**Background**

An integrator of underwater sensors supplies research institutes that measure chemistry in the top layer of the seabed. It needs an autonomous benthic profiler lander: a portable frame that is lowered on a line, stands on the bottom and drives a set of fragile sensors into the sediment in small steps. The integrator adds its own sensors, logger and battery for each customer's site, so the load and its balance change from one lander to the next.

**Goals**

- Work at 300 m in sea water, from -2 to 40 °C.
- Move the sensors at least 180 mm in steps of 0.05 mm, and cross that travel within three minutes.
- Push against 200 N from the bed.
- Let the starting height of the sensors be set by hand over at least 200 mm.
- Keep every sensor at least 350 mm from any foot, and press on the mud with no more than 5 kPa.
- Hang level with different loads, and survive a hoist at 2 g, fully loaded.

**Constraints**

- Eight sensors with 20 mm shanks, 2 kg in all, each with a 6 mm lead.
- Two upright cylinders of 110 mm diameter, 7 kg each when filled.
- Supply of 12 V and 6 W while driving; RS-485 commands; a four-pin wet-mateable bulkhead connector, 7/16-20 UNF.
- Without cylinders: under 30 kg, no higher than 1.1 m, and standing within a 1.5 m square of ship's deck.
- Legs come off with hand tools for freight.
- Twelve a year. This is a premium product: reliability comes before price, but tooling must pay for itself at that number.
- The maker is a small marine equipment firm with its own machining, fabrication and assembly, and with outside suppliers for castings, mouldings, printed parts, sheet work, finishing, gears and electronics.

The designer's answer:

**What the bed and the hoist ask**

I start with the loads. I allow 29 kg for the bare lander, 14 kg for two cylinders and 2 kg for sensors. A hoist at 2 g is then 45 × 9.81 × 2 = 883 N, and I design for 900 N. The bed pushes up on the sensors with 200 N. For handling, I take half the loaded weight, 220 N, sideways on one foot.

Mud sets the feet. A 250 mm disc with eight teardrop holes keeps about 32,900 mm² of area. Three carry 441 N in air at a mean of 4.5 kPa. The holes let water through as a foot lands or lifts.

**A frame that opens at the front**

Three legs stand without rocking. At equal angles, the front pair would leave 120° free. I turn them to 16° ahead of the cross axis, which opens 148° for sensors, leads and hands. The price is stability: the line between the front feet moves back from 345 to 190 mm ahead of centre, and the sensor ring sits at 172 mm. So 862/880, or 98%, of the bed's push comes off the front feet, and the lander's weight in water must hold it down.

The feet stand 690 mm out. The nearest sensor axis is 456 mm from a foot's edge, or about 436 mm with the foot tipped 20° inward. The feet tip only along their legs; a pivot both ways would suit rough ground better but adds a joint to foul.

Level braces tie the legs at mid-height. Sideways load on a front foot puts up to 220 × 690 / 331 = 459 N into a long brace. An 8 mm rod, 733 mm between bolts, buckles at about 710 N; a 6 mm rod would buckle at 225 N.

**Guiding a load that hangs in front**

The sensors hang 172 mm ahead of the drive, so every push tips the carriage. I guide it at two levels: bushes on its upper plate run on the two front tower posts, and bushes on the deck guide two side rods that travel with it. The levels are 162 mm apart at the bottom of the stroke and 362 mm at the top. At the bottom, 200 × 172 / 162 = 212 N acts at each level, or 106 N a bush. Acetal on stainless bar takes that wet and without grease. One bush of each pair floats sideways by 1 mm, so the spacing of the rods can't bind it.

The posts are 12 mm thick, but the side rods are 16 mm. With 12 mm rods, I estimate that the carriage would give 16 µm per newton at the bottom of its stroke, and 200 N would bend it by 3.2 mm. The thicker rods cut that to about 3.2 × (12/16)⁴ = 1.0 mm.

With a friction coefficient of 0.2, the guides add 2 × 212 × 0.2 = 85 N. The carriage and its load, about 60 N in water, help on the way down. The drive therefore needs about 225 N.

**A screw that rises into the oil housing**

A turning screw with its nut on the carriage is the simple answer, but the screw would always hang some 160 mm above the bed. I turn the nut instead and let the screw rise with the carriage. When raised for landing, its end is about 360 mm up. The Tr10 x 2 screw rises inside a closed, hollow spindle, so sea water stays within the spindle and oil outside it.

A dry housing at 300 m would load the 25 mm spindle with 3 MPa × 491 mm² = 1,470 N, and its seal with 30 bar. I fill the housing with thin oil and connect a diaphragm compensator by hose. Its spring gives 37.5 mm × 0.55 N/mm = 21 N, about 0.25 bar over the sea. The seal is then an ordinary lip seal, and the housing can be turned from acetal. Cold and depth take about 5.3 ml of oil; the piston has 17 ml below it. Warming from 20 to 40 °C takes some 300 × 0.0008 × 20 = 4.8 ml of the 9 ml above it.

The motor is a 22 mm gearmotor of 0.25 N m. In line with the spindle, after a tenth for oil drag and 0.06 N m for the seal, it would give 2π × 0.165 × 0.3 / 0.002 = 155 N at 30% screw efficiency. That is too little. Beside the spindle, through 47:29 teeth of module 0.5, it gives about 280 N; I rate the drive at 260 N. At 1.5 mm/s the motor turns at 73 rpm, within its 90. The screw's lead angle of 4° locks it without a brake.

Two 7004 angular-contact bearings, back to back and clamped on both rings, take the thrust without end float. One step is 9° at the nut; with 12 encoder pulses a motor turn, that is 9/360 × 47/29 × 84 × 12 = 41 pulses. The nut has no preload, so profiles are read moving down only. Even so, its play shows once, as the push passes the carriage's 60 N. Magnets mark both ends of the 200 mm stroke; hard stops lie 2 and 3 mm beyond.

**Holding other people's equipment**

Slit acetal rings clamp the cylinders to the middle and top plates. Each sensor sits in a slit holder with a 20.2 mm bore, pinched by a finger-turned screw. The ring of holders hangs on a 20 mm tube that a wing nut clamps; with the carriage raised, it slides over 242 mm. Hinged bars on the carriage hold the eight leads.

The lifting bar swings to eleven holes, 8° apart, and its fin has four shackle holes at 15 mm pitch. Together they trim the lander in both directions.

The supply connector sits on the fixed housing, so no cable of the drive crosses a moving joint. The board beside the motor works in oil at sea pressure, so its capacitors must be solid.

**Making and assembling twelve**

Twelve a year won't pay for moulds or castings. The frame is 316 stainless: plates laser cut, tabbed so that they locate themselves, and TIG welded. Most are 4 mm; deck and legs are 5 mm. The lower carriage plate is 6 mm, because the screw drives it 94 mm behind the rods. The top plate is 6 mm for the hoist, and the middle plate matches it, so that all four cylinder rings and their clamps are alike. On the plates, only bush seats are milled. Posts and rods are bright bar, faced and tapped. Spindle, drive base, housing and bushes are turned; the gears are hobbed. Motor, bearings, screw set, seals, diaphragm, connector and fittings are bought. A zinc anode protects the frame, but not the carriage, which its plastic bushes insulate. Carriage and sensor head each still need an anode or a bonding lead, which the model lacks.

The drive is built and closed on the bench. Legs slide into slots in the deck and take two screws each, then feet and braces are bolted on. Drive, posts and middle plate follow, then the carriage; the top plate closes the tower. The lower carriage plate is tightened last, with the carriage raised, so that it centres on the screw. Oil goes in low on the drive and out at the compensator until it runs clear. After a dive, the bare screw, spindle bore and compensator cup need rinsing; the cup doesn't drain by itself.

**The check**

The nut without play that is asked for below isn't in the model that follows, and it holds up the release.

- Depth and temperature: to be tested in a pressure tank and in baths at -2 and 40 °C.
- Travel: met, 200 mm in 133 s, against 180 mm in 180 s.
- Steps of 0.05 mm: missed where the push passes the carriage's 60 N and the nut's play shows; met at the drive elsewhere. The nut needs its play adjusted out. How has to be worked out, within the drive's spare 35 N and in no more length, as only 3 mm are free at either end of it. At the sensors, to be tested: the carriage gives about 5 µm per newton at the bottom of its stroke, so 10 N bends it by a whole step, and 200 N by about 1.0 mm; if the push grows evenly over 180 mm, that takes under 1% off each step.
- Push of 200 N: the drive meets it by calculation, at 260 N against 225, as long as the guides' friction coefficient stays under 0.28, or 0.2 if the adjusted nut takes all the spare 35 N; with that nut, and with silt in the bushes, to be tested. Without cylinders, the lander's own weight doesn't hold it down: of about 235 N in water, some 690/880, or 184 N, rests on the front feet, against 196 N of lift. For such dives, two 316 bars of 7 kg, not in the model yet, are to come in the box, 110 mm thick and 92 mm long. Each is clamped in a lower cylinder ring, which holds 600 N against the bar's 137 N in the hoist. Of their 14 × 9.81 × 0.87 = 119 N in water, (690 − 149)/880, or 73 N, rests on the front feet, which makes 257 N. Cylinders must weigh at least 12 / 0.615 = 20 N in water between them. With cylinders or steel, to be tested, as is the stem's clamp, which must hold 200 N with its wing nut at 0.5 N m.
- Hand setting: met, 242 mm against 200 mm.
- Distance from feet: met, about 436 mm to a sensor's axis at worst, against 350 mm.
- Bed pressure: 4.5 kPa mean in air and less in water, where a front foot bears about 257 / 2 N with the steel bars, or 3.9 kPa of the 5 allowed; the share on each foot is to be tested.
- Level hanging: to be tested with each load.
- Hoist: to be proof-loaded. In a 5 mm top plate, I estimate up to 200 MPa at 850 N, and so 212 MPa at 900 N, about the yield of soft 316. At 6 mm, the plate sees up to 212 × (5/6)² = 147 MPa.
- Sensors, leads, cylinders and connector: met, with eight holders for shanks of 19.7 to 20.2 mm, eight 6 mm grooves, 110 mm rings that hold 600 N each against a cylinder's 137 N in the hoist, and a four-pin 7/16-20 UNF plug. Two of its pins carry RS-485; the commands are to be tested.
- Supply: met, at 12 V × (0.45 + 0.04) A = 5.9 W under rated load. In short peaks, the motor's 0.58 A limit alone would allow 7.4 W, so the driver then slows the motor and lets it draw no more than 6/12 − 0.04 = 0.46 A from the supply. The motor itself keeps its 0.58 A, since each step starts from rest against the push.
- Mass: estimated at 29 kg with its oil, which leaves only 1 kg, so to be weighed. The steel bars come out for carrying, as the cylinders do. With them in, the lander weighs 43 kg; whether the 30 kg limit covers that has to be asked of the buyer.
- Height: met, 969 mm with stem and carriage at their highest, against 1.1 m.
- Deck space: met, a 1.34 m square turned 45° to the lander, or under 1.4 m with feet tipped, against 1.5 m.
- Removable legs: met, with a 4 mm key and an 8 mm spanner.
- Price: not costed.

design.py (build123d, millimetres) builds the pieces and their assembly, and ends with product, the parts list, where each made piece names the folder of its shop programs. Its other words: bodies: what moves as one, the first standing still; joins: how the copies of a body hold; joints: a tree, each at 0 in the pose drawn; after: joints that move first; holds_by: the pair that keeps a setting, or hand, or load; lifted: off the floor for this move; flexible: thin and springy; stops: copies that meet at the end of a range; couples: gears, screws, belts and cables; cables: drawn only; order: each copy with the way it comes from, and how far; show: about six seconds of the product at work; comes_out: pulls right out; slack: loose by nature, but captive; tube: a soft hose that may be pinched shut; carries: the load of its use; yearly: how many are made in a year; spec: the ratings, loads, sizes and flows of such a product; drives: what moves each axis; tools: tool points with their payload; unit: two parts of one bought reducer or screw; tolerances: datums, sizes and fits that matter, by piece. Part 1 of 3:

FILE: design.py
"""Single-axis benthic microprofiler lander: tripod, tower, oil-filled lift drive and sensor carriage."""

import math

from build123d import *


# ---- Stock and fits
PLATE = 4  # most laser-cut plates
THICK_PLATE = 5  # deck, legs, foot spacers, lifting fin, clamp ears, pinch posts
HEAVY_PLATE = 6  # tower plates, ring bands, and the lower carriage plate, which the lead screw drives well behind the side rods
TAB_PLAY = 0.25  # between two cut edges
SHEET_PLAY = 0.3  # a groove round a plate, which may come so much thicker
SLOT_PLAY = SHEET_PLAY + 0.2  # a cut slot, across the plate that stands in it
CLEAR = {2.5: 2.9, 3: 3.4, 4: 4.5, 5: 5.5, 6: 6.6}  # clearance holes, ISO 273
PITCH = {2.5: 0.45, 3: 0.5, 4: 0.7, 5: 0.8, 6: 1.0}  # coarse threads, ISO 261
KEY_SIZE = {2.5: 2, 3: 2.5, 4: 3, 5: 4, 6: 5}  # hexagon sockets, ISO 4762
HEAD_D = {2.5: 4.5, 3: 5.5, 4: 7, 5: 8.5, 6: 10}
NUT = {5: (8, 4.7, 6.2), 6: (10, 5.2, 7)}  # across flats, height, height with the nylon insert
SUNK_HEAD = 2.24  # head of an ISO 10642 screw, in diameters
WASHER = {4: (4.3, 9, 0.8), 6: (6.4, 12, 1.6)}  # ISO 7089
CIRCLIP = {16: (15.2, 1.0, 3.7, 2.2), 20: (19, 1.2, 4, 2.6), 25: (23.9, 1.2, 4.4, 3)}  # DIN 471: groove, thickness, lug, back
CLIP_PLAY = 0.1  # a circlip's groove is so much wider than the clip
PIPE_THREAD, PIPE_PITCH = 9.73, 0.907  # G1/8, ISO 228
EDGE = 0.5  # broken edges and lead-ins
DRILL_POINT = 0.3  # height of a 118 degree point, in diameters
SLIT = 1.5

# ---- Feet
FOOT_D = 250
FOOT_REACH = 690
FOOT_HOLES = 8
DROP_TIP, DROP_END = (45, 10), (85, 20)  # a teardrop's two arcs: distance from the middle, radius
PIVOT_Z, PIVOT_HOLE = 80, 5.3
FOOT_TILT = 20
PIVOT_WASHER = (5.3, 10, 1)  # nylon, on each side of the leg
CHEEK_BASE, CHEEK_TOP_R, CHEEK_GAP = 68, 17, THICK_PLATE + 2 * PIVOT_WASHER[2]
CHEEK_BAR, CHEEK_SLOT_Z, CHEEK_SLOT_X = 8, (20, 62), (20, 13)
FOOT_TAB = 30
SPACER_W, SPACER_Z, FINGER_Z = 44, 17, 60  # its finger is the foot's stop

# ---- Legs and braces
LEG_SPLAY = 16
LEG_ANGLES = (LEG_SPLAY, 180 - LEG_SPLAY, 270)
DECK_Z = 418  # top face
UNDER_DECK = DECK_Z - THICK_PLATE
LEG_KNEE, LEG_HIP_Z, LEG_TIP_R = 226, 151, 25
LEG_ROOT, LEG_ROOT_Z, LEG_CROOK_Z = 98, 363, 126
LEG_FINGER, LEG_FINGER_Z = 66, 396
CHORD = 17
LEG_WINDOW = (135, 668)
WEB_AT, WEB_W, WEB_ANGLE, WEB_HOLE = (345, 305), 20, 60, 5
LUG_R, LUG_Z, LUG_W, LUG_BOSS = 492, 232, 20, 19
ROOT_SCREW_R, STOP_SCREW_R = 80, 238
ROOT_NUT, ROOT_NUT_Z = (16, 14), 403  # a tapped plate in a T-slot of the leg
CLEAT, CLEAT_TAB, CLEAT_SEAT = 28, 12, 22
CLEAT_AT = ((215, DECK_Z + 0.3), (288, 388))
BRACE_D = 8
SHORT_OFFSET, LONG_OFFSET, REAR_OFFSET = 34, 63, 25  # brace bolts, from the leg's middle plane
EYE_R, EYE_LONG, EYE_NECK = 8, 30, 15
GUSSET_Y, GUSSET_TOP_W, GUSSET_FOOT_W = -75, 236, 72
GUSSET_EAR, GUSSET_BAR_Z, GUSSET_Z = 20, (373, 395), 226
GUSSET_TAB_X, GUSSET_BOLT_X, GUSSET_LUG_X = 108, 51, 15

# ---- Deck and tower
DECK_TIP_R, DECK_TIP_W = 253, 30
DECK_HUB_R = 75
FRONT_POST, REAR_POST = (168, 80), (134, -74)
POST_D, POST_THREAD = 12, 15
LOWER_POST, UPPER_POST = 120, 336
MIDDLE_Z = DECK_Z + LOWER_POST  # underside
TOP_Z = MIDDLE_Z + HEAVY_PLATE + UPPER_POST  # underside
LOBE_R = 15
MIDDLE_BAR_Y, TOP_BAR_Y = (54, 77), (40, 72)  # the front bars; the top plate stays under 150 MPa in a hoist of 2 g
STOP_BOLT, STOP_BOLT_LONG = (53, 34), 40
RING_AT = (101, -149)
RING_D, RING_BORE, RING_H, RING_GROOVE, RING_EDGE = 148, 110, 20, 138, 3
BAND_W, CLAMP_GAP = 9, 2
EAR_L, EAR_H, EAR_BOLT, EAR_NOTCH = 24, 14, 16, 3.6
LIFT_PIVOT_Y, LIFT_BAR_W, LIFT_HEAD_D = 50, 24, 48
INDEX_R, INDEX_W, INDEX_HOLES, INDEX_STEP = 122, 32, 11, 8  # the lifting bar is bolted to the hole at which the lander hangs level
TIE_HOLES, TIE_HOLE_D = ((160, 2), (143, -20)), 5  # the sensors' spare lead is tied up here
ANODE_D, ANODE_H, ANODE_Y = 40, 16, -115
FIN_Y, FIN_TOP_Y, FIN_H, FIN_TAB = (-62, 40), (-60, 22), 47, 20
FIN_HOLES, FIN_PITCH, SHACKLE_Y, SHACKLE_H = (-2, -1, 0, 1), 15, -10, 38
FIN_SCREW = (-53, 34)
SHACKLE_D, SHACKLE_GAP, SHACKLE_BOW = 6, 15, 14

STROKE = (-20, 180)  # the working stroke; the hard stops lie just beyond
CARRIAGE_Z = 196  # top of the lower plate
ROD_AT, ROD_D, ROD_LONG = (108, 94), 16, 400  # 12 mm rods would let the carriage bend three times as far
UPPER_Z = CARRIAGE_Z + ROD_LONG  # underside of the upper plate
BUSH_D, BUSH_H, BUSH_NECK, DECK_BUSH_NECK, BUSH_TAIL = 38, 15, 20, 25, 4
BUSH_PLAY, STEM_PLAY, NECK_PLAY, BUSH_FLOAT = 0.1, 0.15, 0.05, 1  # on a rod, on the stem, in the milled seat, and along an oblong seat
MAST_Y, MAST_W, MAST_SLOT_W, MAST_SLOT_Z = 112, 76, 38, (305, 560)
MAST_BOLT_X, MAST_BOLT_Z, MAST_LUG_H, MAST_TAB = 28, 24, 36, 40
AMP_Y, AMP_W, AMP_H, AMP_TAB = 102, 72, 43, 30
AMP_BLOCK, AMP_BLOCK_H = 12, 42
AMP_SCREW_X, AMP_SCREW_Z, AMP_BAR_H, AMP_COUNTERBORE = 30, 15, 12, (8, 4.5)
AMP_PIVOT, THUMB_LONG = (5, 20, 8), 25  # shoulder screw: diameter, shoulder and thread; the bar turns on it and lifts over the leads
GROOVE_D, GROOVE_DEEP, GROOVE_X = 6, 4.5, (-21, -11, 11, 21)
HOLDER_D, HOLDER_H, HOLDER_THREAD, MAGNET_D, MAGNET_H = 16, 32, 13.5, 10, 10
MAGNET_SEAT = (MAGNET_D + 2, MAGNET_H + 2.5)  # the magnet is bedded and potted in epoxy, which bonds to the blasted steel
LOW_MAGNET_Y = 44  # the Hall sensor reads 8 mT at the end of the stroke and 13 mT on the stop
HIGH_MAGNET_R, HIGH_MAGNET_ANGLE = 35, 135
STEM_Y, STEM_D, STEM_WALL, STEM_LONG = 172, 20, 2, 600
STEM_CAP_D, STEM_CAP_H, STEM_PLUG_H = 30, 5, 14
STEM_BUSH_D, STEM_BUSH_H, STEM_GROOVE, STEM_CLAMP_Z, STEM_TAB = 40, 20, 32, 528, 10
STEM_BAND_W, STEM_BUSH_EDGE, STEM_SLIT, STEM_SQUEEZE = 9, 2, 0.6, 0.04
STEM_EAR_L, STEM_EAR_BOLT = 19, 13
STEM_GUIDE_D, STEM_GUIDE_NECK = 42, 25
SENSOR_Z, SENSORS, SENSOR_PCD, SENSOR_WAY_D = 128, 8, 165, 26
SENSOR_BORE, SENSOR_NECK, SENSOR_BODY_D, SENSOR_BODY_H = 20.2, 36, 40, 18  # grips shanks of 19.7 to 20.2
SENSOR_LIP, SENSOR_LIP_FLATS = (36.7, 1.8), 30
SENSOR_SLIT, SENSOR_HINGE = 3, 2  # the slit runs on into the far wall, so that the halves close between finger and thumb
SENSOR_NECK_H, SENSOR_PLAY = PLATE + SHEET_PLAY, 0.1
SENSOR_WHEEL_R, SPOKE_W, SPOKE_R = 68, 8, (18, 57)
PINCH_X, PINCH_Y, PINCH_GAP, PINCH_W, PINCH_H, PINCH_DROP = 77, 28, 3, 12, 22, 7  # a 20 mm shank is gripped after 1.2 of the gap
T_SCREW_D, T_SCREW_LONG, T_THREAD, T_PIN_AT, T_PIN = 8, 36, 15, 32, (3, 26)
T_PIN_RIDGE = 3.2  # ISO 8742

# ---- Drive; its heights are measured from the deck's top face
BASE_D, BASE_H = 82, 63
COLLAR_D, COLLAR_TOP, SHOULDER_TOP = 100, 94, 111
HOUSING_D, CONE_Z, APEX_D, APEX_Z = 68, 190, 20, 212
CONNECTOR_Z, CONNECTOR_SEAT, CONNECTOR_FACE = 177, 32, 22
CONNECTOR_THREAD, CONNECTOR_PITCH, CONNECTOR_STUD = 11.11, 1.27, 12.7  # 7/16-20 UNF, half an inch long
CONNECTOR_HEX, CONNECTOR_BODY = (19, 6), (15.5, 14)
NOSE_D, NOSE_H = 50, 10
SEAL, SEAL_LEDGE = (25, 35, 7), (28, 2)  # DIN 3760
BEARING = (20, 42, 12)  # 7004
BEARING_Z, OIL_BORE, GEAR_BORE = 18, 37, 46
BEARING_TOP = BEARING_Z + 2 * BEARING[2]
RETAINER_D, RETAINER_BORE, RETAINER_H, RETAINER_PINS = 45, 34, 7, (39, 2.5, 3)  # M45x1; its spanner holes: circle, diameter, depth
RETAINER_THREAD_Z, RETAINER_RELIEF = (44, 49), 45.4
SKIRT_SEAT, SKIRT_TOP, SPIGOT_D, BASE_TOP = 78, 72, 74, 85
O_RING, O_RING_Z, O_GROOVE_W = (71.2, 2), (75.5, 80.5), 2.8  # 70 x 2 as stretched into its groove, and squeezed by a quarter
SKIRT_SCREW_Z, SKIRT_ANGLES, SKIRT_THREAD = 68, (90, 210, 330), 6.5
BASE_SCREW_R, BASE_SCREWS, BASE_THREAD = 33, 4, 10
FILL_Z, FILL_THREAD, FILL_DEEP, FILL_FACE, FILL_SEAT = 54, 8, 11, 16, 40  # M8x1
HOUSING_BORE, BORE_TOP, DOME_BORE, DOME_TOP, DOME_RISE, TIP_BORE, TIP_TOP = 62, 164, 44, 186, 8, 28, 203
MOTOR_PLATE_D, MOTOR_PLATE_HOLE, LOCATING_PLAY = 66, 18, 0.02  # the play of the fits that set the gears' centres
MOTOR_PLATE_Z = BASE_TOP - PLATE
PILLAR_R, PILLAR_H, PILLAR_STUD, PILLAR_THREAD, PILLAR_ANGLES = 26, 40, 10, 8, (60, 180, 300)
SWITCH_D, SWITCH_H, SWITCH_R, SWITCH_Z, WIRE_HOLE = 8, 32, 28.5, 5, 6
MODULE, WHEEL_TEETH, PINION_TEETH, BACKLASH = 0.5, 47, 29, 0.05
MOTOR_X = MODULE * (WHEEL_TEETH + PINION_TEETH) / 2
WHEEL_Z, WHEEL_W, WHEEL_HUB, WHEEL_BORE = 68, 6, (21, 3), 16
PINION_W, PINION_HUB, PINION_POCKET = 7, (11, 6), (23, 15)
KEY, KEY_DEEP = (2, 8), (1.2, 1.0)  # DIN 6885
MOTOR_D, GEARBOX_L, CAN_L, ENCODER_L = 22, 21.7, 32, 9
MOTOR_SHAFT, MOTOR_FLAT, MOTOR_SHAFT_L, MOTOR_BOSS, MOTOR_PCD = 4, 3.5, 17, (12, 2), 17
SCREW_D, SCREW_LEAD, SCREW_LONG = 10, 2, 227  # Tr10x2, ISO 2904
SCREW_FLATS, SCREW_NECK, SCREW_END = 6.2, 7.5, 16  # the neck is the thread's core
SCREW_COLLAR, SCREW_RELIEF = 3, 2.5  # a plain collar seats the screw on the plate all round; the thread runs out in a groove above it
TIP_D, TIP_SPIGOT, TIP_H, TIP_THREAD = 11.5, 7, 6, 11  # a bush guides the screw's tip in the spindle, and lands on the nut as the lower stop
NUT_FLANGE, NUT_BODY, NUT_PCD, NUT_THREAD = (32, 4), (18, 12), 25, 7.5
SPINDLE_Z, SPINDLE_HEAD, SPINDLE_TOP, SPINDLE_BORE, SPINDLE_NECK = -30, 18, 200, 11.8, 18
FLUSH_D, FLUSH_Z = 3, -15.5  # the spindle's bore breathes, drains and is rinsed here, and not through the nut
SHIM, LOCK_NUT = (28, 2), (32, 6)  # DIN 988 and KM4
LOCK_THREAD_Z, THREAD_RELIEF = (44, 52), (18.4, 2.5)  # M20x1
SLEEVE_D, SLEEVE_Z, SPINDLE_CAP = 14, 84, (1, 0.5)  # the spindle's thin end; its cap's plate and spigot
BOARD_D, BOARD_T, BOARD_HOLE = 60, 1.6, 3.2
BOARD_Z = BASE_TOP + PILLAR_H
SOCKETS = {"supply": (-10, -21), "motor": (15, -15.6), "switch": (-10, 22)}
PLUG_PITCH = 2  # JST PH

# ---- Compensator and hose; the compensator's heights from its flange's underside, the hose's from the floor
POT_AT = (-199, -30)
POT_FLANGE, POT_FLANGE_H, CAP_FLANGE_H = 66, 10, 9
POT_D, POT_DEEP, CAP_H, POT_BORE, POT_FLOOR = 38, 30, 37, 34, 9
POT_SCREWS, POT_PCD, POT_MOUNT_ANGLE = 6, 55, 30
DIAPHRAGM_D, DIAPHRAGM_T, DIAPHRAGM_RIM = 44, 0.5, 1
# As charged at 20 C, the piston has 17 ml below it for cold, depth, air and weeping, of which 0.3 l of oil takes 5.3, and 9 ml above it for warmth.
PISTON_D, PISTON_H, PISTON_WALL, PISTON_Z = 30, 28, 2, 3
BLEED_Z, BLEED_SEAT, BLEED_FACE, BLEED_THREAD = 5, 32.5, 8, 9  # M4, at the top of the oil
CAP_MOUTH, CAP_LIP, SEAT_H, SEAT_VENT = 31, 1.5, 3, 8
SPRING_D, SPRING_WIRE, SPRING_COILS, SPRING_FREE = 25, 1.6, 8, 75  # 21 N, or 0.25 bar over the sea; 0.1 bar with the piston down
SPRING_Z = PISTON_Z + PISTON_WALL
SEAT_Z = POT_FLANGE_H + CAP_H - CAP_LIP - SEAT_H
HOSE_D, HOSE_BORE, HOSE_IN = 6, 4, 15
HOSE_Z, HOSE_RISER = (440, 730), (-98, -24, 555)
FITTING_D, FITTING_H, FITTING_HEX, FITTING_STUD = 19, 24, (15, 4), 6
TIE_Z, TIE_W, TIE_T = 660, 3.6, 1.2

UP, DOWN = (Align.CENTER, Align.CENTER, Align.MIN), (Align.CENTER, Align.CENTER, Align.MAX)


# ---------------------------------------------------------------- Sketching aids
def polar(radius, angle):
    return radius * math.cos(math.radians(angle)), radius * math.sin(math.radians(angle))


def both_sides(*points):
    """The points, and their mirror images about the y axis."""
    return [(side * x, y) for x, y in points for side in (1, -1)]


def outline(*corners):
    """A polygon through (x, y) or (x, y, corner radius)."""
    with BuildSketch() as flat:
        with BuildLine():
            Polyline(*[c[:2] for c in corners], close=True)
        make_face()
        for x, y, radius in (c for c in corners if len(c) > 2):
            fillet(flat.vertices().sort_by_distance((x, y, 0))[0], radius)
    return flat.sketch if flat.face().normal_at().Z > 0 else Sketch([-flat.face()])


def symmetric(*half):
    """An outline from its right half."""
    return outline(*half, *[(-c[0], *c[1:]) for c in reversed(half) if c[0]])


def paired(*corners):
    """An outline and its mirror image."""
    return [outline(*corners), outline(*[(-c[0], *c[1:]) for c in corners])]


def drop(near, near_r, far, far_r):
    """Two arcs on the x axis and their common tangents."""
    angle = math.degrees(math.acos((near_r - far_r) / (far - near)))
    (nx, ny), (fx, fy) = polar(near_r, angle), polar(far_r, angle)
    with BuildSketch() as flat:
        with BuildLine():
            Line((near + nx, -ny), (far + fx, -fy))
            ThreePointArc((far + fx, -fy), (far + far_r, 0), (far + fx, fy))
            Line((far + fx, fy), (near + nx, ny))
            ThreePointArc((near + nx, ny), (near - near_r, 0), (near + nx, -ny))
        make_face()
    return flat.sketch


def section(*steps):
    """Half the section of a turned piece, upright on the XZ plane, through (diameter, z) or (diameter, z, radius)."""
    return Plane.XZ * outline(*[(c[0] / 2, *c[1:]) for c in steps])


def tapped(size, deep, pitch=None):
    """The room of a blind tapped hole below z = 0: thread, three pitches of core, drill point."""
    pitch = pitch or PITCH[size]
    core, floor = size - pitch, deep + 3 * pitch
    with BuildPart() as hole:
        revolve(section((0, 0), (size, 0), (size, -deep), (core, -deep), (core, -floor), (0, -floor - DRILL_POINT * core)), Axis.Z)
    return hole.part


def gear_outline(teeth):
    """Involute teeth of 20 degrees, one tooth on +x."""
    pitch_r, pressure = MODULE * teeth / 2, math.radians(20)
    base, root, tip = pitch_r * math.cos(pressure), pitch_r - 1.25 * MODULE, pitch_r + MODULE
    involute = lambda angle: math.tan(angle) - angle
    half = lambda r: math.degrees((math.pi * MODULE - 2 * BACKLASH) / (4 * pitch_r) + involute(pressure) - involute(math.acos(min(base / r, 1))))
    with BuildSketch() as flat:
        with BuildLine():
            for k in range(teeth):
                at, step = 360 * k / teeth, 360 / teeth
                for side in (-1, 1):
                    ThreePointArc(*[polar(r, at + side * half(r)) for r in (root, pitch_r, tip)])
                ThreePointArc(*[polar(tip, at + side * half(tip)) for side in (-1, 0, 1)])
                ThreePointArc(polar(root, at + half(root)), polar(root, at + step / 2), polar(root, at + step - half(root)))
        make_face()
    return flat.sketch


def leg_point(angle, reach, offset=0):
    """A place in plan: so far along a leg, and so far to its right."""
    (x, y), (dx, dy) = polar(reach, angle), polar(offset, angle - 90)
    return x + dx, y + dy


# ---------------------------------------------------------------- Feet
def make_foot_disc():
    with BuildPart() as disc:
        with BuildSketch():
            Circle(FOOT_D / 2)
            with PolarLocations(0, FOOT_HOLES):
                add(drop(*DROP_TIP, *DROP_END), mode=Mode.SUBTRACT)
            Rectangle(FOOT_TAB + TAB_PLAY, CHEEK_GAP + 2 * (PLATE + SLOT_PLAY), mode=Mode.SUBTRACT)  # for cheeks and spacer
        extrude(amount=PLATE)
    return disc.part


def make_foot_cheek():
    lean = math.atan((CHEEK_BASE / 2 - CHEEK_TOP_R) / (PIVOT_Z - PLATE))
    (low, high), (wide, narrow) = CHEEK_SLOT_Z, CHEEK_SLOT_X
    with BuildPart() as cheek:
        with BuildSketch():
            add(symmetric((FOOT_TAB / 2, 0), (FOOT_TAB / 2, PLATE), (CHEEK_BASE / 2, PLATE), (CHEEK_TOP_R * math.cos(lean), PIVOT_Z + CHEEK_TOP_R * math.sin(lean))))
            with Locations((0, PIVOT_Z)):
                Circle(CHEEK_TOP_R)
                Circle(PIVOT_HOLE / 2, mode=Mode.SUBTRACT)
            add(paired((CHEEK_BAR / 2, low, 2), (wide, low, 2), (narrow, high, 2), (CHEEK_BAR / 2, high, 2)), mode=Mode.SUBTRACT)
        extrude(amount=PLATE)
    return cheek.part


def make_foot_spacer():
    with BuildPart() as spacer:
        extrude(symmetric((FOOT_TAB / 2, 0), (FOOT_TAB / 2, PLATE), (SPACER_W / 2, PLATE), (SPACER_W / 2, SPACER_Z, 3), (CHEEK_BAR / 2, SPACER_Z, 3), (CHEEK_BAR / 2, FINGER_Z, 1)), THICK_PLATE)
    return spacer.part


# ---------------------------------------------------------------- Legs and braces
def make_leg():
    """Lies flat: x is the distance from the lander's middle, y the height."""
    outer, inner = FOOT_REACH + LEG_TIP_R, FOOT_REACH - LEG_TIP_R
    top_slope, low_slope = (UNDER_DECK - LEG_HIP_Z) / (outer - LEG_KNEE), (LEG_ROOT_Z - LEG_CROOK_Z) / (inner - LEG_ROOT)
    back = lambda r: UNDER_DECK - (r - LEG_KNEE) * top_slope
    ceiling = lambda r: back(r) - CHORD * math.hypot(1, top_slope)
    sill = lambda r: LEG_ROOT_Z - (r - LEG_ROOT) * low_slope + CHORD * math.hypot(1, low_slope)
    (near, far), bend = LEG_WINDOW, LEG_KNEE - CHORD * (math.hypot(1, top_slope) - 1) / top_slope
    with BuildSketch() as windows:
        add(outline((near, UNDER_DECK - CHORD), (near, sill(near)), (far, sill(far)), (far, ceiling(far)), (bend, UNDER_DECK - CHORD)))
        with Locations(WEB_AT):
            Rectangle(6 * CHORD, WEB_W, rotation=WEB_ANGLE, mode=Mode.SUBTRACT)
        with Locations((LUG_R, LUG_Z + PLATE / 2)):
            Circle(LUG_BOSS, mode=Mode.SUBTRACT)
        fillet(windows.vertices(), 3)
    with BuildPart() as leg:
        with BuildSketch():
            add(outline((LEG_FINGER, UNDER_DECK, 1), (LEG_FINGER, LEG_FINGER_Z, 3), (LEG_ROOT, LEG_FINGER_Z, 4), (LEG_ROOT, LEG_ROOT_Z, 5), (inner, LEG_CROOK_Z, 25),
                        (inner, PIVOT_Z), (outer, PIVOT_Z), (outer, LEG_HIP_Z, 85), (LEG_KNEE, UNDER_DECK)))
            with Locations((FOOT_REACH, PIVOT_Z)):
                Circle(LEG_TIP_R)
                Circle(PIVOT_HOLE / 2, mode=Mode.SUBTRACT)
                flank = lambda down: leg_point(FOOT_TILT - 90, down, -CHEEK_BAR / 2)
                add(symmetric(flank(LEG_TIP_R + 8), flank(PIVOT_Z - FINGER_Z - 1)), mode=Mode.SUBTRACT)  # the foot's stops
            for r, z in CLEAT_AT:
                with Locations((r, z)):
                    Rectangle(CLEAT_SEAT, CHORD, align=(Align.CENTER, Align.MAX))
                    Rectangle(CLEAT_TAB, PLATE, align=(Align.CENTER, Align.MIN))
            add(windows.sketch, mode=Mode.SUBTRACT)
            with Locations(WEB_AT):
                Circle(WEB_HOLE / 2, mode=Mode.SUBTRACT)
            with Locations((LUG_R, LUG_Z + PLATE / 2)):
                Rectangle(LUG_W + TAB_PLAY, PLATE + SLOT_PLAY, mode=Mode.SUBTRACT)
            with Locations((ROOT_SCREW_R, UNDER_DECK)):
                Rectangle(CLEAR[5], 2 * (UNDER_DECK - ROOT_NUT_Z + 2), mode=Mode.SUBTRACT)
            with Locations((ROOT_SCREW_R, ROOT_NUT_Z + THICK_PLATE)):
                Rectangle(ROOT_NUT[0] + TAB_PLAY, THICK_PLATE + SLOT_PLAY, align=(Align.CENTER, Align.MAX), mode=Mode.SUBTRACT)
            with Locations((STOP_SCREW_R + 4, UNDER_DECK)):
                RectangleRounded(20, 19, 2, mode=Mode.SUBTRACT)  # room for the stop screw's nut
        extrude(amount=THICK_PLATE)
    return leg.part


def make_leg_root_nut():
    with BuildPart() as nut:
        with BuildSketch():
            RectangleRounded(*ROOT_NUT, 2)
        extrude(amount=THICK_PLATE)
        Hole(5 / 2)
    return nut.part


def make_leg_cleat():
    with BuildPart() as cleat:
        with BuildSketch():
            RectangleRounded(CLEAT, CLEAT, 3)
            Rectangle(CLEAT_TAB + TAB_PLAY, THICK_PLATE + SLOT_PLAY, mode=Mode.SUBTRACT)
        extrude(amount=PLATE)
    return cleat.part


def make_front_lug():
    """x runs out from the leg's middle plane."""
    with BuildPart() as lug:
        with BuildSketch():
            with Locations((-THICK_PLATE / 2, 0)):
                Rectangle(LONG_OFFSET + THICK_PLATE / 2, LUG_W, align=(Align.MIN, Align.CENTER))
            with Locations((LONG_OFFSET, 0)):
                Circle(LUG_W / 2)
            with Locations((SHORT_OFFSET, 0), (LONG_OFFSET, 0)):
                Circle(CLEAR[5] / 2, mode=Mode.SUBTRACT)
        extrude(amount=PLATE)
    return lug.part


def make_rear_lug():
    with BuildPart() as lug:
        with BuildSketch():
            SlotCenterToCenter(2 * REAR_OFFSET, LUG_W)
            with Locations(*both_sides((REAR_OFFSET, 0))):
                Circle(CLEAR[5] / 2, mode=Mode.SUBTRACT)
        extrude(amount=PLATE)
    return lug.part


def make_gusset_lug():
    with BuildPart() as lug:
        with BuildSketch():
            add(drop(GUSSET_LUG_X + 5, 5, GUSSET_BOLT_X, LUG_W / 2 + 2))
            with Locations((GUSSET_BOLT_X, 0)):
                Circle(CLEAR[5] / 2, mode=Mode.SUBTRACT)
        extrude(amount=PLATE)
    return lug.part


def make_brace_eye():
    """The rod lies in the fork, along +x."""
    with BuildPart() as eye:
        with BuildSketch():
            Circle(EYE_R)
            add(outline((0, -EYE_R), (EYE_LONG, -EYE_R + 1, 1), (EYE_LONG, EYE_R - 1, 1), (0, EYE_R)))
            Circle(CLEAR[5] / 2, mode=Mode.SUBTRACT)
            with Locations((EYE_NECK, 0)):
                Rectangle(EYE_LONG, BRACE_D + TAB_PLAY, align=(Align.MIN, Align.CENTER), mode=Mode.SUBTRACT)
        extrude(amount=PLATE)
    return eye.part


LONG_BRACE = leg_point(LEG_SPLAY, LUG_R, LONG_OFFSET), (REAR_OFFSET, -LUG_R)
SHORT_BRACE = leg_point(LEG_SPLAY, LUG_R, SHORT_OFFSET), (GUSSET_BOLT_X, GUSSET_Y)
LONG_ROD, SHORT_ROD = (round(math.dist(*ends) - 2 * EYE_NECK - 0.5) for ends in (LONG_BRACE, SHORT_BRACE))


def brace_rod(length):
    with BuildPart() as rod:
        Cylinder(BRACE_D / 2, length, rotation=(0, 90, 0))
    return rod.part


def make_long_brace():
    return brace_rod(LONG_ROD)


def make_short_brace():
    return brace_rod(SHORT_ROD)


def make_gusset():
    """Lies flat: y is the height."""
    top, foot, (bar_low, bar_top) = GUSSET_TOP_W / 2, GUSSET_FOOT_W / 2, GUSSET_BAR_Z
    with BuildPart() as gusset:
        with BuildSketch():
            add(symmetric((foot, GUSSET_Z, 1), (foot, 258, 20), (top, 382, 30), (top, UNDER_DECK, 1), (top - GUSSET_EAR, UNDER_DECK), (top - 2 * GUSSET_EAR, bar_top, 15)))
            with Locations(*both_sides((GUSSET_TAB_X, UNDER_DECK))):
                Rectangle(CLEAT_TAB, 2 * THICK_PLATE)
            add(symmetric((8, 259, 8), (84, bar_low, 11)), mode=Mode.SUBTRACT)
            with Locations(*both_sides((foot, LUG_Z + PLATE / 2))):
                Rectangle(2 * (foot - GUSSET_LUG_X), PLATE + SLOT_PLAY, mode=Mode.SUBTRACT)
        extrude(amount=PLATE)
    return gusset.part


# ---------------------------------------------------------------- Deck and tower
POSTS = both_sides(FRONT_POST, REAR_POST)
HIGH_MAGNET = polar(HIGH_MAGNET_R, HIGH_MAGNET_ANGLE)
POT_MOUNTS = [polar(POT_PCD / 2, side * POT_MOUNT_ANGLE) for side in (1, -1)]


def bush_holes(x, y, seat=BUSH_NECK):
    """A round seat on the right and an oblong one on the left, in which the bush floats; both are milled to size."""
    with BuildSketch() as holes:
        with Locations((x, y)):
            Circle(seat / 2)
        with Locations((-x, y)):
            SlotCenterToCenter(BUSH_FLOAT, seat)
    return holes.sketch


def make_deck():
    (fx, fy), (rx, ry), (bx, by) = FRONT_POST, REAR_POST, ROD_AT
    with BuildSketch() as side_windows:
        add(paired((40, 7), (158, 35), (96, -46), (40, -25)))
        add(paired((22, -40), (83, -63), (22, -145)))
        Circle(DECK_HUB_R, mode=Mode.SUBTRACT)
        fillet(side_windows.vertices(), 4)
    with BuildPart() as deck:
        with BuildSketch():
            add(symmetric((DECK_TIP_W / 2 - 2, -205), (110, -86, 12), (rx + 13, ry - 13, 12), (rx + 13, ry + 18, 10), (138, -34, 10), (198, 46), (fx + 24, 66), (fx + LOBE_R, 72, 3),
                          (fx + LOBE_R, fy + LOBE_R, 14), (fx - LOBE_R, fy + LOBE_R, 14), (fx - LOBE_R, 74, 5), (bx + 19, 74, 5), (bx + 19, by + 19, 18), (bx - 19, by + 19, 18), (bx - 19, 74, 8)))
            for angle in LEG_ANGLES:
                with Locations(Rot(Z=angle)):
                    with Locations((DECK_TIP_R, 0)):
                        RectangleRounded(70, DECK_TIP_W, 12, align=(Align.MAX, Align.CENTER))
                    with Locations((CLEAT_AT[0][0] - CLEAT_SEAT / 2 - 0.5, 0)):
                        Rectangle(DECK_TIP_R, THICK_PLATE + SLOT_PLAY, align=(Align.MIN, Align.CENTER), mode=Mode.SUBTRACT)  # the leg slides in here
            add(side_windows.sketch, mode=Mode.SUBTRACT)
            Circle((NOSE_D + TAB_PLAY) / 2, mode=Mode.SUBTRACT)
            add(bush_holes(*ROD_AT, DECK_BUSH_NECK), mode=Mode.SUBTRACT)
            with Locations(*POSTS):
                Circle(CLEAR[6] / 2, mode=Mode.SUBTRACT)
            with Locations(*[polar(ROOT_SCREW_R, a) for a in LEG_ANGLES], *both_sides(STOP_BOLT)):
                Circle(CLEAR[5] / 2, mode=Mode.SUBTRACT)
            with PolarLocations(BASE_SCREW_R, BASE_SCREWS):
                Circle(CLEAR[5] / 2, mode=Mode.SUBTRACT)
            with Locations(*both_sides((GUSSET_TAB_X, GUSSET_Y))):
                Rectangle(CLEAT_TAB + TAB_PLAY, PLATE + SLOT_PLAY, mode=Mode.SUBTRACT)
        extrude(amount=THICK_PLATE)
    return deck.part


def tower_outline(bridge_y, front_y):
    """What the middle and top plate share: front bar, post lobes, and a half seat for each cylinder ring."""
    (fx, fy), (rx, ry), (cx, cy) = FRONT_POST, REAR_POST, RING_AT
    arm, end = RING_GROOVE / 2 + BAND_W, cy + CLAMP_GAP / 2
    with BuildSketch() as flat:
        with Locations(*both_sides(RING_AT)):
            Circle(arm)
        with Locations((0, end)):
            Rectangle(4 * RING_D, RING_D, align=(Align.CENTER, Align.MAX), mode=Mode.SUBTRACT)
        add(symmetric((cx - arm, bridge_y, 3), (cx - arm, end), (cx, end), (rx + 14, ry - 40), (rx + 14, -50, 20), (fx + LOBE_R, 18, 30), (fx + LOBE_R, fy + LOBE_R, 14),
                      (fx - LOBE_R, fy + LOBE_R, 12), (fx - LOBE_R, front_y, 5)))
        with Locations(*both_sides(RING_AT)):
            Circle(RING_GROOVE / 2, mode=Mode.SUBTRACT)
        with Locations(*POSTS):
            Circle(CLEAR[6] / 2, mode=Mode.SUBTRACT)
    return flat.sketch


def make_middle_plate():
    px, py = POT_AT
    with BuildPart() as plate:
        with BuildSketch():
            add(tower_outline(-117, MIDDLE_BAR_Y[1]))
            add(outline((px + 16, py - 21, 6), (px + 36, py - 21, 8), (-150, py - 4), (-165, 14), (px + 16, py + 21, 6)))  # the compensator's shelf
            with Locations(POT_AT):
                Circle(POT_D / 2 + 0.5, mode=Mode.SUBTRACT)
                with Locations(*POT_MOUNTS):
                    Circle(CLEAR[4] / 2, mode=Mode.SUBTRACT)
            add(symmetric((58, -66, 40), (112, -54, 20), (153, 16, 15), (157, MIDDLE_BAR_Y[0], 10)), mode=Mode.SUBTRACT)
        extrude(amount=HEAVY_PLATE)
    return plate.part


def make_top_plate():
    with BuildSketch() as window:
        add(symmetric((120, -22), (156, 28), (156, TOP_BAR_Y[0])))
        with Locations((0, LIFT_PIVOT_Y)):
            Circle(INDEX_R - INDEX_W / 2)
            Circle(LIFT_HEAD_D / 2, mode=Mode.SUBTRACT)
        with Locations((0, TOP_BAR_Y[0])):
            Rectangle(4 * INDEX_R, 2 * INDEX_R, align=(Align.CENTER, Align.MIN), mode=Mode.SUBTRACT)
        fillet(window.vertices(), 8)
    with BuildPart() as plate:
        with BuildSketch():
            add(tower_outline(-130, TOP_BAR_Y[1]))
            add(window.sketch, mode=Mode.SUBTRACT)
            add(symmetric((38, -104, 4), (34, -89, 4)), mode=Mode.SUBTRACT)
            add(paired((66, -73, 1.5), (100, -50, 6), (112, -50, 4), (110, -69, 4)), mode=Mode.SUBTRACT)
            with Locations(*both_sides(*TIE_HOLES)):
                Circle(TIE_HOLE_D / 2, mode=Mode.SUBTRACT)
            with Locations((0, LIFT_PIVOT_Y), (0, ANODE_Y)):
                Circle(CLEAR[6] / 2, mode=Mode.SUBTRACT)
            with Locations((0, LIFT_PIVOT_Y)), PolarLocations(INDEX_R, INDEX_HOLES, 270 - INDEX_STEP * (INDEX_HOLES - 1) / 2, INDEX_STEP * INDEX_HOLES):
                Circle(CLEAR[6] / 2, mode=Mode.SUBTRACT)
        extrude(amount=HEAVY_PLATE)
    return plate.part


def tapped_rod(length, thick=POST_D):
    with BuildPart() as rod:
        Cylinder(thick / 2, length, align=UP)
        chamfer(rod.edges().filter_by(GeomType.CIRCLE), EDGE)
        with Locations(Pos(Z=length), Rot(X=180)):
            add(tapped(6, POST_THREAD), mode=Mode.SUBTRACT)
    return rod.part


def make_lower_post():
    return tapped_rod(LOWER_POST)


def make_upper_post():
    return tapped_rod(UPPER_POST)


def make_side_rod():
    return tapped_rod(ROD_LONG, ROD_D)


def split_ring(outside, bore, high, groove, plate, edge, slit):
    """A grooved acetal ring about z = 0, slit on +x."""
    h, g = high / 2, (plate + SHEET_PLAY) / 2
    with BuildPart() as ring:
        revolve(section((bore, -h + EDGE), (bore + 2 * EDGE, -h), (outside, -h, edge), (outside, -g), (groove, -g), (groove, g), (outside, g), (outside, h, edge), (bore + 2 * EDGE, h), (bore, h - EDGE)), Axis.Z)
        Box(outside, slit, high, align=(Align.MIN, Align.CENTER, Align.CENTER), mode=Mode.SUBTRACT)
    return ring.part


def make_cylinder_ring():
    return split_ring(RING_D, RING_BORE, RING_H, RING_GROOVE, HEAVY_PLATE, RING_EDGE, SLIT)


def half_band(seat_d, wide, plate):
    with BuildPart() as band:
        with BuildSketch():
            Circle(seat_d / 2 + wide)
            Circle(seat_d / 2, mode=Mode.SUBTRACT)
            with Locations((0, -CLAMP_GAP / 2)):
                Rectangle(2 * seat_d, seat_d, align=(Align.CENTER, Align.MIN), mode=Mode.SUBTRACT)
        extrude(amount=plate)
    return band.part


def make_ring_band():
    return half_band(RING_GROOVE, BAND_W, HEAVY_PLATE)


def notched_ear(long, bolt, plate):
    """Its notch, at x = 0, straddles the end of a band or seat."""
    with BuildPart() as ear:
        with BuildSketch():
            add(outline((0, -EAR_H / 2, 3), (long, -EAR_H / 2, 6), (long, EAR_H / 2, 6), (0, EAR_H / 2, 3)))
            Rectangle(2 * EAR_NOTCH, plate + SLOT_PLAY, mode=Mode.SUBTRACT)
            with Locations((bolt, 0)):
                Circle(CLEAR[5] / 2, mode=Mode.SUBTRACT)
        extrude(amount=THICK_PLATE)
    return ear.part


def make_clamp_ear():
    return notched_ear(EAR_L, EAR_BOLT, HEAVY_PLATE)


def make_stem_ear():
    return notched_ear(STEM_EAR_L, STEM_EAR_BOLT, PLATE)


FIN_TABS = (FIN_Y[0] + FIN_TAB, FIN_Y[1] - FIN_TAB)
LIFT_BOLTS = [(0, LIFT_PIVOT_Y), (0, LIFT_PIVOT_Y - INDEX_R)]


def make_lifting_bar():
    with BuildPart() as bar:
        with BuildSketch():
            with Locations((0, LIFT_PIVOT_Y - INDEX_R / 2)):
                SlotCenterToCenter(INDEX_R, LIFT_BAR_W, rotation=90)
            with Locations((0, LIFT_PIVOT_Y)):
                Circle(LIFT_HEAD_D / 2)
            with Locations(*LIFT_BOLTS):
                Circle(CLEAR[6] / 2, mode=Mode.SUBTRACT)
            with Locations(*[(0, y) for y in FIN_TABS]):
                Rectangle(THICK_PLATE + SLOT_PLAY, FIN_TAB + TAB_PLAY, mode=Mode.SUBTRACT)
        extrude(amount=PLATE)
    return bar.part


def make_lifting_fin():
    """Lies flat: x runs along the bar, y is the height above it."""
    with BuildPart() as fin:
        with BuildSketch():
            add(outline((FIN_Y[0], 0), (FIN_Y[1], 0), (FIN_TOP_Y[1], FIN_H, 10), (FIN_TOP_Y[0], FIN_H, 10)))
            with Locations(*[(y, 0) for y in FIN_TABS]):
                Rectangle(FIN_TAB, 2 * (PLATE - EDGE))
            with Locations(*[(SHACKLE_Y + k * FIN_PITCH, SHACKLE_H) for k in FIN_HOLES]):
                Circle(CLEAR[SHACKLE_D] / 2, mode=Mode.SUBTRACT)
            with Locations(FIN_SCREW):
                Circle(CLEAR[5] / 2, mode=Mode.SUBTRACT)
        extrude(amount=THICK_PLATE)
    return fin.part


# ---------------------------------------------------------------- Carriage
MAST_LUG_Y = MAST_Y - PLATE / 2


def make_upper_carriage_plate():
    (fx, fy), (rx, ry), lobe = FRONT_POST, ROD_AT, BUSH_D / 2
    with BuildPart() as plate:
        with BuildSketch():
            add(symmetric((40, 30, 20), (fx + lobe, fy - lobe + 2, 18), (fx + lobe, fy + lobe, 18), (rx + AMP_W / 2 + 4, fy + lobe, 4), (rx + AMP_W / 2, AMP_Y + 9, 4), (rx - AMP_W / 2, AMP_Y + 9, 4),
                          (rx - AMP_W / 2 - 6, ry + 4, 6), (54, ry + 4, 6), (46, MAST_Y + 8, 6)))
            Circle(HOUSING_D / 2 + 3, mode=Mode.SUBTRACT)
            add(symmetric((12, 66, 10), (42, 46, 20), (128, 68, 5), (128, 80, 5)), mode=Mode.SUBTRACT)
            with Locations((0, 96)):
                RectangleRounded(MAST_W - 4, 12, 4, mode=Mode.SUBTRACT)
            add(bush_holes(*FRONT_POST), mode=Mode.SUBTRACT)
            with Locations(*both_sides(ROD_AT)):
                Circle(CLEAR[6] / 2, mode=Mode.SUBTRACT)
            with Locations((0, LOW_MAGNET_Y)):
                Circle(CLEAR[5] / 2, mode=Mode.SUBTRACT)
            with Locations((0, MAST_LUG_Y)):
                Rectangle(MAST_TAB + TAB_PLAY, PLATE + SLOT_PLAY, mode=Mode.SUBTRACT)
            with Locations(*both_sides((rx, AMP_Y + PLATE / 2))):
                Rectangle(AMP_TAB + TAB_PLAY, PLATE + SLOT_PLAY, mode=Mode.SUBTRACT)
        extrude(amount=PLATE)
    return plate.part


SENSOR_WAYS = [(x, STEM_Y + y) for x, y in (polar(SENSOR_PCD / 2, 270 + k * 360 / SENSORS) for k in (-1, 0, 1))]


def make_lower_carriage_plate():
    rx, ry = ROD_AT
    with BuildPart() as plate:
        with BuildSketch():
            add(symmetric((0, -24, 18), (rx + 12, ry - 9, 8), (rx + 12, ry + 12, 11), (48, ry + 12), (42, MAST_Y + 10, 8), (22, 142, 15), (22, STEM_Y + 22, 21)))
            add(paired((34, 46, 4), (44, 46, 4), (80, 80, 3), (34, 80, 4)), mode=Mode.SUBTRACT)
            with Locations(*SENSOR_WAYS):  # the three rear sensors and their plugs stand up through these
                Circle(SENSOR_WAY_D / 2, mode=Mode.SUBTRACT)
            with Locations(*both_sides(ROD_AT)):
                Circle(CLEAR[6] / 2, mode=Mode.SUBTRACT)
            with Locations(HIGH_MAGNET):
                Circle(CLEAR[5] / 2, mode=Mode.SUBTRACT)
            with Locations((0, MAST_LUG_Y)):
                Rectangle(MAST_TAB + TAB_PLAY, PLATE + SLOT_PLAY, mode=Mode.SUBTRACT)
            with Locations((0, STEM_Y)):
                Circle(STEM_GUIDE_NECK / 2, mode=Mode.SUBTRACT)
            with BuildSketch(mode=Mode.SUBTRACT):  # keys the lead screw
                Circle((SCREW_NECK + TAB_PLAY) / 2)
                Rectangle(SCREW_D, SCREW_FLATS + TAB_PLAY, mode=Mode.INTERSECT)
        extrude(amount=HEAVY_PLATE)
    return plate.part


def bush_groove(neck, plate=PLATE):
    """Top and bottom of the circlip's groove, just under the plate."""
    return -plate - SHEET_PLAY, -plate - SHEET_PLAY - CLIP_PLAY - CIRCLIP[neck][1]


def flanged_bush(outside, seat, bore, plate=PLATE):
    """The flange stands on z = 0; a circlip under the plate holds the neck."""
    neck, groove, (top, low), end = seat - NECK_PLAY, CIRCLIP[seat][0], bush_groove(seat, plate), -plate - BUSH_TAIL
    with BuildPart() as bush:
        revolve(section((bore, end + EDGE), (bore + 2 * EDGE, end), (neck - 2 * EDGE, end), (neck, end + EDGE), (neck, low), (groove, low), (groove, top), (neck, top), (neck, 0),
                        (outside, 0), (outside, BUSH_H - 1), (outside - 2, BUSH_H), (bore + 2 * EDGE, BUSH_H), (bore, BUSH_H - EDGE)), Axis.Z)
    return bush.part


def make_guide_bush():
    return flanged_bush(BUSH_D, BUSH_NECK, POST_D + BUSH_PLAY)


def make_deck_bush():
    return flanged_bush(BUSH_D, DECK_BUSH_NECK, ROD_D + BUSH_PLAY, THICK_PLATE)


def make_stem_guide():
    return flanged_bush(STEM_GUIDE_D, STEM_GUIDE_NECK, STEM_D + STEM_PLAY, HEAVY_PLATE)


MAST_BOLTS = both_sides((MAST_BOLT_X, CARRIAGE_Z + MAST_BOLT_Z), (MAST_BOLT_X, UPPER_Z - MAST_BOLT_Z))


def make_mast():
    """Lies flat: y is the height."""
    low, high = MAST_SLOT_Z
    with BuildPart() as mast:
        with BuildSketch():
            add(symmetric((MAST_W / 2, CARRIAGE_Z + 5, 3), (MAST_W / 2, UPPER_Z - 5, 3)))
            add(symmetric((MAST_SLOT_W / 2, low, 12), (MAST_SLOT_W / 2, high, 12)), mode=Mode.SUBTRACT)
            with Locations(*MAST_BOLTS):
                Circle(CLEAR[5] / 2, mode=Mode.SUBTRACT)
            with Locations(*both_sides((MAST_BOLT_X, STEM_CLAMP_Z + PLATE / 2))):
                Rectangle(STEM_TAB + TAB_PLAY, PLATE + SLOT_PLAY, mode=Mode.SUBTRACT)
        extrude(amount=PLATE)
    return mast.part


def make_mast_lug():
    with BuildPart() as lug:
        with BuildSketch():
            add(symmetric((MAST_TAB / 2, -PLATE), (MAST_TAB / 2, 0), (MAST_W / 2, 0), (MAST_W / 2, MAST_LUG_H, 3)))
            with Locations(*both_sides((MAST_BOLT_X, MAST_BOLT_Z))):
                Circle(CLEAR[5] / 2, mode=Mode.SUBTRACT)
        extrude(amount=PLATE)
    return lug.part


AMP_CORNERS = both_sides((AMP_SCREW_X, AMP_SCREW_Z), (AMP_SCREW_X, -AMP_SCREW_Z))
AMP_BAR_HOLES = [(-AMP_SCREW_X, 0), (0, 0), (AMP_SCREW_X, 0)]


def make_amplifier_plate():
    with BuildPart() as plate:
        extrude(symmetric((AMP_TAB / 2, -AMP_H / 2 - PLATE), (AMP_TAB / 2, -AMP_H / 2), (AMP_W / 2, -AMP_H / 2), (AMP_W / 2, AMP_H / 2, 3)), PLATE)
        with Locations(*AMP_CORNERS, *AMP_BAR_HOLES):
            Hole(4 / 2)
    return plate.part


def make_amplifier_block():
    with BuildPart() as block:
        with BuildSketch():
            RectangleRounded(AMP_W, AMP_BLOCK_H, 3)
        extrude(amount=AMP_BLOCK)
        with BuildSketch(Plane.XZ):
            with Locations(*[(x, AMP_BLOCK) for x in GROOVE_X]):
                SlotOverall(2 * GROOVE_DEEP, GROOVE_D, rotation=90)
        extrude(amount=AMP_H, both=True, mode=Mode.SUBTRACT)
        with Locations(*[(x, y, AMP_BLOCK) for x, y in AMP_CORNERS]):
            CounterBoreHole(CLEAR[4] / 2, AMP_COUNTERBORE[0] / 2, AMP_COUNTERBORE[1])  # the bar swings over the heads
        with Locations(*both_sides((AMP_SCREW_X, 0))):
            Hole(CLEAR[4] / 2)
        Hole(CLEAR[AMP_PIVOT[0]] / 2)
    return block.part


def make_amplifier_bar():
    """Hooks under both thumb screws; with these slackened, a quarter turn opens all four grooves."""
    with BuildPart() as bar:
        with BuildSketch() as flat:
            SlotCenterToCenter(2 * AMP_SCREW_X, AMP_BAR_H)
            with PolarLocations(AMP_SCREW_X, 2):  # the hooks lie under the screws' heads
                add(Rot(Z=-95) * drop(0, CLEAR[4] / 2, AMP_BAR_H, CLEAR[4] / 2 + 1), mode=Mode.SUBTRACT)
            fillet([v for v in flat.vertices() if abs(v.Y) > 3 and v.X * v.Y < 0], 1)
            Circle((AMP_PIVOT[0] + TAB_PLAY) / 2, mode=Mode.SUBTRACT)
        extrude(amount=PLATE)
    return bar.part


def make_magnet_holder():
    with BuildPart() as holder:
        Cylinder(HOLDER_D / 2, HOLDER_H, align=UP)
        chamfer(holder.edges().filter_by(GeomType.CIRCLE), EDGE)
        with Locations(Rot(X=180)):
            add(tapped(5, HOLDER_THREAD), mode=Mode.SUBTRACT)
        with Locations((0, 0, HOLDER_H)):
            Cylinder(MAGNET_SEAT[0] / 2, MAGNET_SEAT[1], align=DOWN, mode=Mode.SUBTRACT)
    return holder.part


def make_stem_bracket():
    """About the stem's axis; its tabs go through the mast."""
    back, arm = MAST_Y + PLATE - STEM_Y, STEM_GROOVE / 2 + STEM_BAND_W
    with BuildPart() as bracket:
        with BuildSketch():
            add(symmetric((MAST_W / 2 - 2, back), (MAST_W / 2 - 2, back + 8, 8), (arm, -22, 20), (arm, -CLAMP_GAP / 2)))
            with Locations(*both_sides((MAST_BOLT_X, back))):
                Rectangle(STEM_TAB, 2 * PLATE)
            Circle(STEM_GROOVE / 2, mode=Mode.SUBTRACT)
        extrude(amount=PLATE)
    return bracket.part


def make_stem_strap():
    return half_band(STEM_GROOVE, STEM_BAND_W, PLATE)


def make_stem_bush():
    return split_ring(STEM_BUSH_D, STEM_D - STEM_SQUEEZE, STEM_BUSH_H, STEM_GROOVE, PLATE, STEM_BUSH_EDGE, STEM_SLIT)


def make_stem():
    """Open below, so that it floods at depth and drains on deck."""
    with BuildPart() as stem:
        with BuildSketch():
            Circle(STEM_D / 2)
            Circle(STEM_D / 2 - STEM_WALL, mode=Mode.SUBTRACT)
        extrude(amount=STEM_LONG)
    return stem.part


STEM_PLUG_D = STEM_D - 2 * STEM_WALL - TAB_PLAY


def make_stem_plug():
    with BuildPart() as plug:
        Cylinder(STEM_PLUG_D / 2, STEM_PLUG_H, align=UP)
        chamfer(plug.edges().filter_by(GeomType.CIRCLE), EDGE)
        Hole(6 / 2)
    return plug.part

def make_stem_cap():
    with BuildPart() as cap:
        Cylinder(STEM_CAP_D / 2, STEM_CAP_H, align=UP)
        chamfer(cap.edges().group_by(Axis.Z)[-1], EDGE)
        with Locations((0, 0, STEM_CAP_H)):
            CounterSinkHole(CLEAR[6] / 2, 6 * SUNK_HEAD / 2, counter_sink_angle=90)
    return cap.part


def make_sensor_ring():
    """A spoked wheel; each lobe is a springy arm that a T-screw draws round its holder."""
    at, lobe, (hub, rim) = SENSOR_PCD / 2, SENSOR_BODY_D / 2 + 0.5, SPOKE_R
    half = math.radians(180 / SENSORS)
    side = rim * math.tan(half) - SPOKE_W / 2 / math.cos(half)
    with BuildSketch() as jaws:
        with Locations((at, 0)):
            Circle(lobe)
        with Locations((PINCH_X, 0)):
            Rectangle(PINCH_GAP + 2 * THICK_PLATE, PINCH_Y + PINCH_W / 2, align=(Align.CENTER, Align.MIN))
        fillet(jaws.vertices().sort_by_distance((at, lobe, 0))[0], 8)  # stiffens the arm under its post
        add(outline((rim, 0), (PINCH_X, 0), (PINCH_X, PINCH_Y + PINCH_W / 2), (rim, PINCH_Y + PINCH_W / 2)))
        with Locations((PINCH_X, 0)):
            Rectangle(PINCH_GAP, 2 * PINCH_Y, align=(Align.CENTER, Align.MIN), mode=Mode.SUBTRACT)
    with BuildPart() as ring:
        with BuildSketch():
            Circle(SENSOR_WHEEL_R)
            with PolarLocations(0, SENSORS):
                add(jaws.sketch)
                add(outline((SPOKE_W / 2 / math.sin(half), 0, 4), (rim, -side, 4), (rim, side, 4)), mode=Mode.SUBTRACT)
            with PolarLocations(at, SENSORS):
                Circle((SENSOR_NECK + SENSOR_PLAY) / 2, mode=Mode.SUBTRACT)
            Circle((STEM_D + TAB_PLAY) / 2, mode=Mode.SUBTRACT)
        extrude(amount=PLATE)
    return ring.part


def make_sensor_holder():
    """Hangs under the ring, whose underside is z = 0; slit on +x."""
    (lip, lip_h), neck_h = SENSOR_LIP, SENSOR_NECK_H
    with BuildPart() as holder:
        revolve(section((SENSOR_BORE, -SENSOR_BODY_H + EDGE), (SENSOR_BORE + 2 * EDGE, -SENSOR_BODY_H), (SENSOR_BODY_D - 2, -SENSOR_BODY_H), (SENSOR_BODY_D, -SENSOR_BODY_H + 1), (SENSOR_BODY_D, 0),
                        (SENSOR_NECK, 0), (SENSOR_NECK, neck_h), (lip, neck_h), (lip, neck_h + 0.3), (lip - 2 * EDGE, neck_h + lip_h), (SENSOR_BORE + 4, neck_h + lip_h), (SENSOR_BORE, neck_h + lip_h - 2)), Axis.Z)
        with Locations(*[(x, 0, neck_h) for x, _ in both_sides(((SENSOR_LIP_FLATS + lip) / 2, 0))]):  # the lip stands only where the halves give way
            Box(lip, lip, lip_h, align=UP, mode=Mode.SUBTRACT)
        with Locations((SENSOR_HINGE - SENSOR_BODY_D / 2, 0)):
            Box(SENSOR_BODY_D, SENSOR_SLIT, 3 * SENSOR_BODY_H, align=(Align.MIN, Align.CENTER, Align.CENTER), mode=Mode.SUBTRACT)
    return holder.part


def pinch_post(hole):
    """Its top edge is y = 0."""
    with BuildPart() as post:
        extrude(symmetric((PINCH_W / 2, -PINCH_H, 4), (PINCH_W / 2, 0)), THICK_PLATE)
        with Locations((0, -PINCH_DROP)):
            Hole(hole / 2)
    return post.part


def make_outer_pinch_post():
    return pinch_post(CLEAR[5])


def make_inner_pinch_post():
    return pinch_post(5)


def make_t_screw():
    """Its shoulder is z = 0; M5."""
    with BuildPart() as screw:
        revolve(section((0, -T_THREAD), (5 - 2 * EDGE, -T_THREAD), (5, -T_THREAD + EDGE), (5, 0), (T_SCREW_D, 0), (T_SCREW_D, T_SCREW_LONG - EDGE), (T_SCREW_D - 2 * EDGE, T_SCREW_LONG), (0, T_SCREW_LONG)), Axis.Z)
        with Locations((0, 0, T_PIN_AT)):
            Cylinder(T_PIN[0] / 2, T_SCREW_D, rotation=(0, 90, 0), mode=Mode.SUBTRACT)
    return screw.part


# ---------------------------------------------------------------- Drive
SEAL_Z = SEAL_LEDGE[1] - NOSE_H
SEAT_TOP = BEARING_TOP - EDGE
SWITCH_AT = polar(SWITCH_R, HIGH_MAGNET_ANGLE)
SWITCH_HOLE = SWITCH_D + 0.1


def outward(angle, radius, z):
    """A place on a round wall, its z axis pointing out."""
    return Rot(Z=angle) * Pos(radius, 0, z) * Rot(Y=90)


def make_drive_base():
    thread_low, thread_top = RETAINER_THREAD_Z
    with BuildPart() as base:
        revolve(section((SEAL_LEDGE[0], -NOSE_H), (NOSE_D - 2, -NOSE_H), (NOSE_D, -NOSE_H + 1), (NOSE_D, 0), (BASE_D, 0), (BASE_D, BASE_H), (SKIRT_SEAT, BASE_H), (SKIRT_SEAT, SKIRT_TOP - EDGE),
                        (SKIRT_SEAT - 2 * EDGE, SKIRT_TOP), (SPIGOT_D, SKIRT_TOP), (SPIGOT_D, BASE_TOP - 1.5), (SPIGOT_D - 2 * EDGE, BASE_TOP), (MOTOR_PLATE_D + 2 * EDGE, BASE_TOP), (MOTOR_PLATE_D, BASE_TOP - EDGE),
                        (MOTOR_PLATE_D, MOTOR_PLATE_Z), (GEAR_BORE, MOTOR_PLATE_Z), (GEAR_BORE, thread_top + EDGE), (RETAINER_D, thread_top), (RETAINER_D, thread_low), (RETAINER_RELIEF, thread_low),
                        (RETAINER_RELIEF, SEAT_TOP), (BEARING[1] + 2 * EDGE, SEAT_TOP), (BEARING[1], SEAT_TOP - 1), (BEARING[1], BEARING_Z), (OIL_BORE, BEARING_Z),
                        (OIL_BORE, SEAL_Z + SEAL[2] + 3), (SEAL[1], SEAL_Z + SEAL[2] + EDGE), (SEAL[1], SEAL_Z), (SEAL_LEDGE[0], SEAL_Z)), Axis.Z)
        for z in O_RING_Z:
            with BuildSketch(Plane.XY.offset(z)):
                Circle(SPIGOT_D)
                Circle(O_RING[0] / 2, mode=Mode.SUBTRACT)
            extrude(amount=O_GROOVE_W / 2, both=True, mode=Mode.SUBTRACT)
        with Locations((MOTOR_X, 0, MOTOR_PLATE_Z)):
            Cylinder(PINION_POCKET[0] / 2, PINION_POCKET[1], align=DOWN, mode=Mode.SUBTRACT)
        with Locations((*SWITCH_AT, SWITCH_Z)):
            Cylinder(SWITCH_HOLE / 2, MOTOR_PLATE_Z - SWITCH_Z, align=UP, mode=Mode.SUBTRACT)
            Cone(0, SWITCH_HOLE / 2, DRILL_POINT * SWITCH_HOLE, align=DOWN, mode=Mode.SUBTRACT)
        with Locations(*[(*polar(PILLAR_R, a), MOTOR_PLATE_Z) for a in PILLAR_ANGLES]):
            add(tapped(3, PILLAR_THREAD), mode=Mode.SUBTRACT)
        with PolarLocations(BASE_SCREW_R, BASE_SCREWS), Locations(Rot(X=180)):
            add(tapped(5, BASE_THREAD), mode=Mode.SUBTRACT)
        with Locations(*[outward(a, SKIRT_SEAT / 2, SKIRT_SCREW_Z) for a in SKIRT_ANGLES]):
            add(tapped(3, SKIRT_THREAD), mode=Mode.SUBTRACT)
        with Locations(outward(90, FILL_SEAT, FILL_Z)):
            Cylinder(FILL_FACE / 2, BASE_D / 2 - FILL_SEAT, align=UP, mode=Mode.SUBTRACT)
            Cylinder(FILL_THREAD / 2, FILL_DEEP, align=DOWN, mode=Mode.SUBTRACT)
            Cylinder((FILL_THREAD - 1) / 2, FILL_SEAT / 2, align=DOWN, mode=Mode.SUBTRACT)
    return base.part


def make_bearing_retainer():
    """Screws into the base and clamps both outer rings, so that the spindle has no end float."""
    circle, pin, deep = RETAINER_PINS
    with BuildPart() as ring:
        Cylinder(RETAINER_D / 2, RETAINER_H, align=UP)
        chamfer(ring.edges().filter_by(GeomType.CIRCLE), EDGE)
        Hole(RETAINER_BORE / 2)
        with Locations((0, 0, RETAINER_H - deep)), PolarLocations(circle / 2, 2):
            Cylinder(pin / 2, deep, align=UP, mode=Mode.SUBTRACT)
            Cone(0, pin / 2, DRILL_POINT * pin, align=DOWN, mode=Mode.SUBTRACT)
    return ring.part


SKIRT_BORE, SPIGOT_BORE = SKIRT_SEAT + 0.4, SPIGOT_D + 0.2
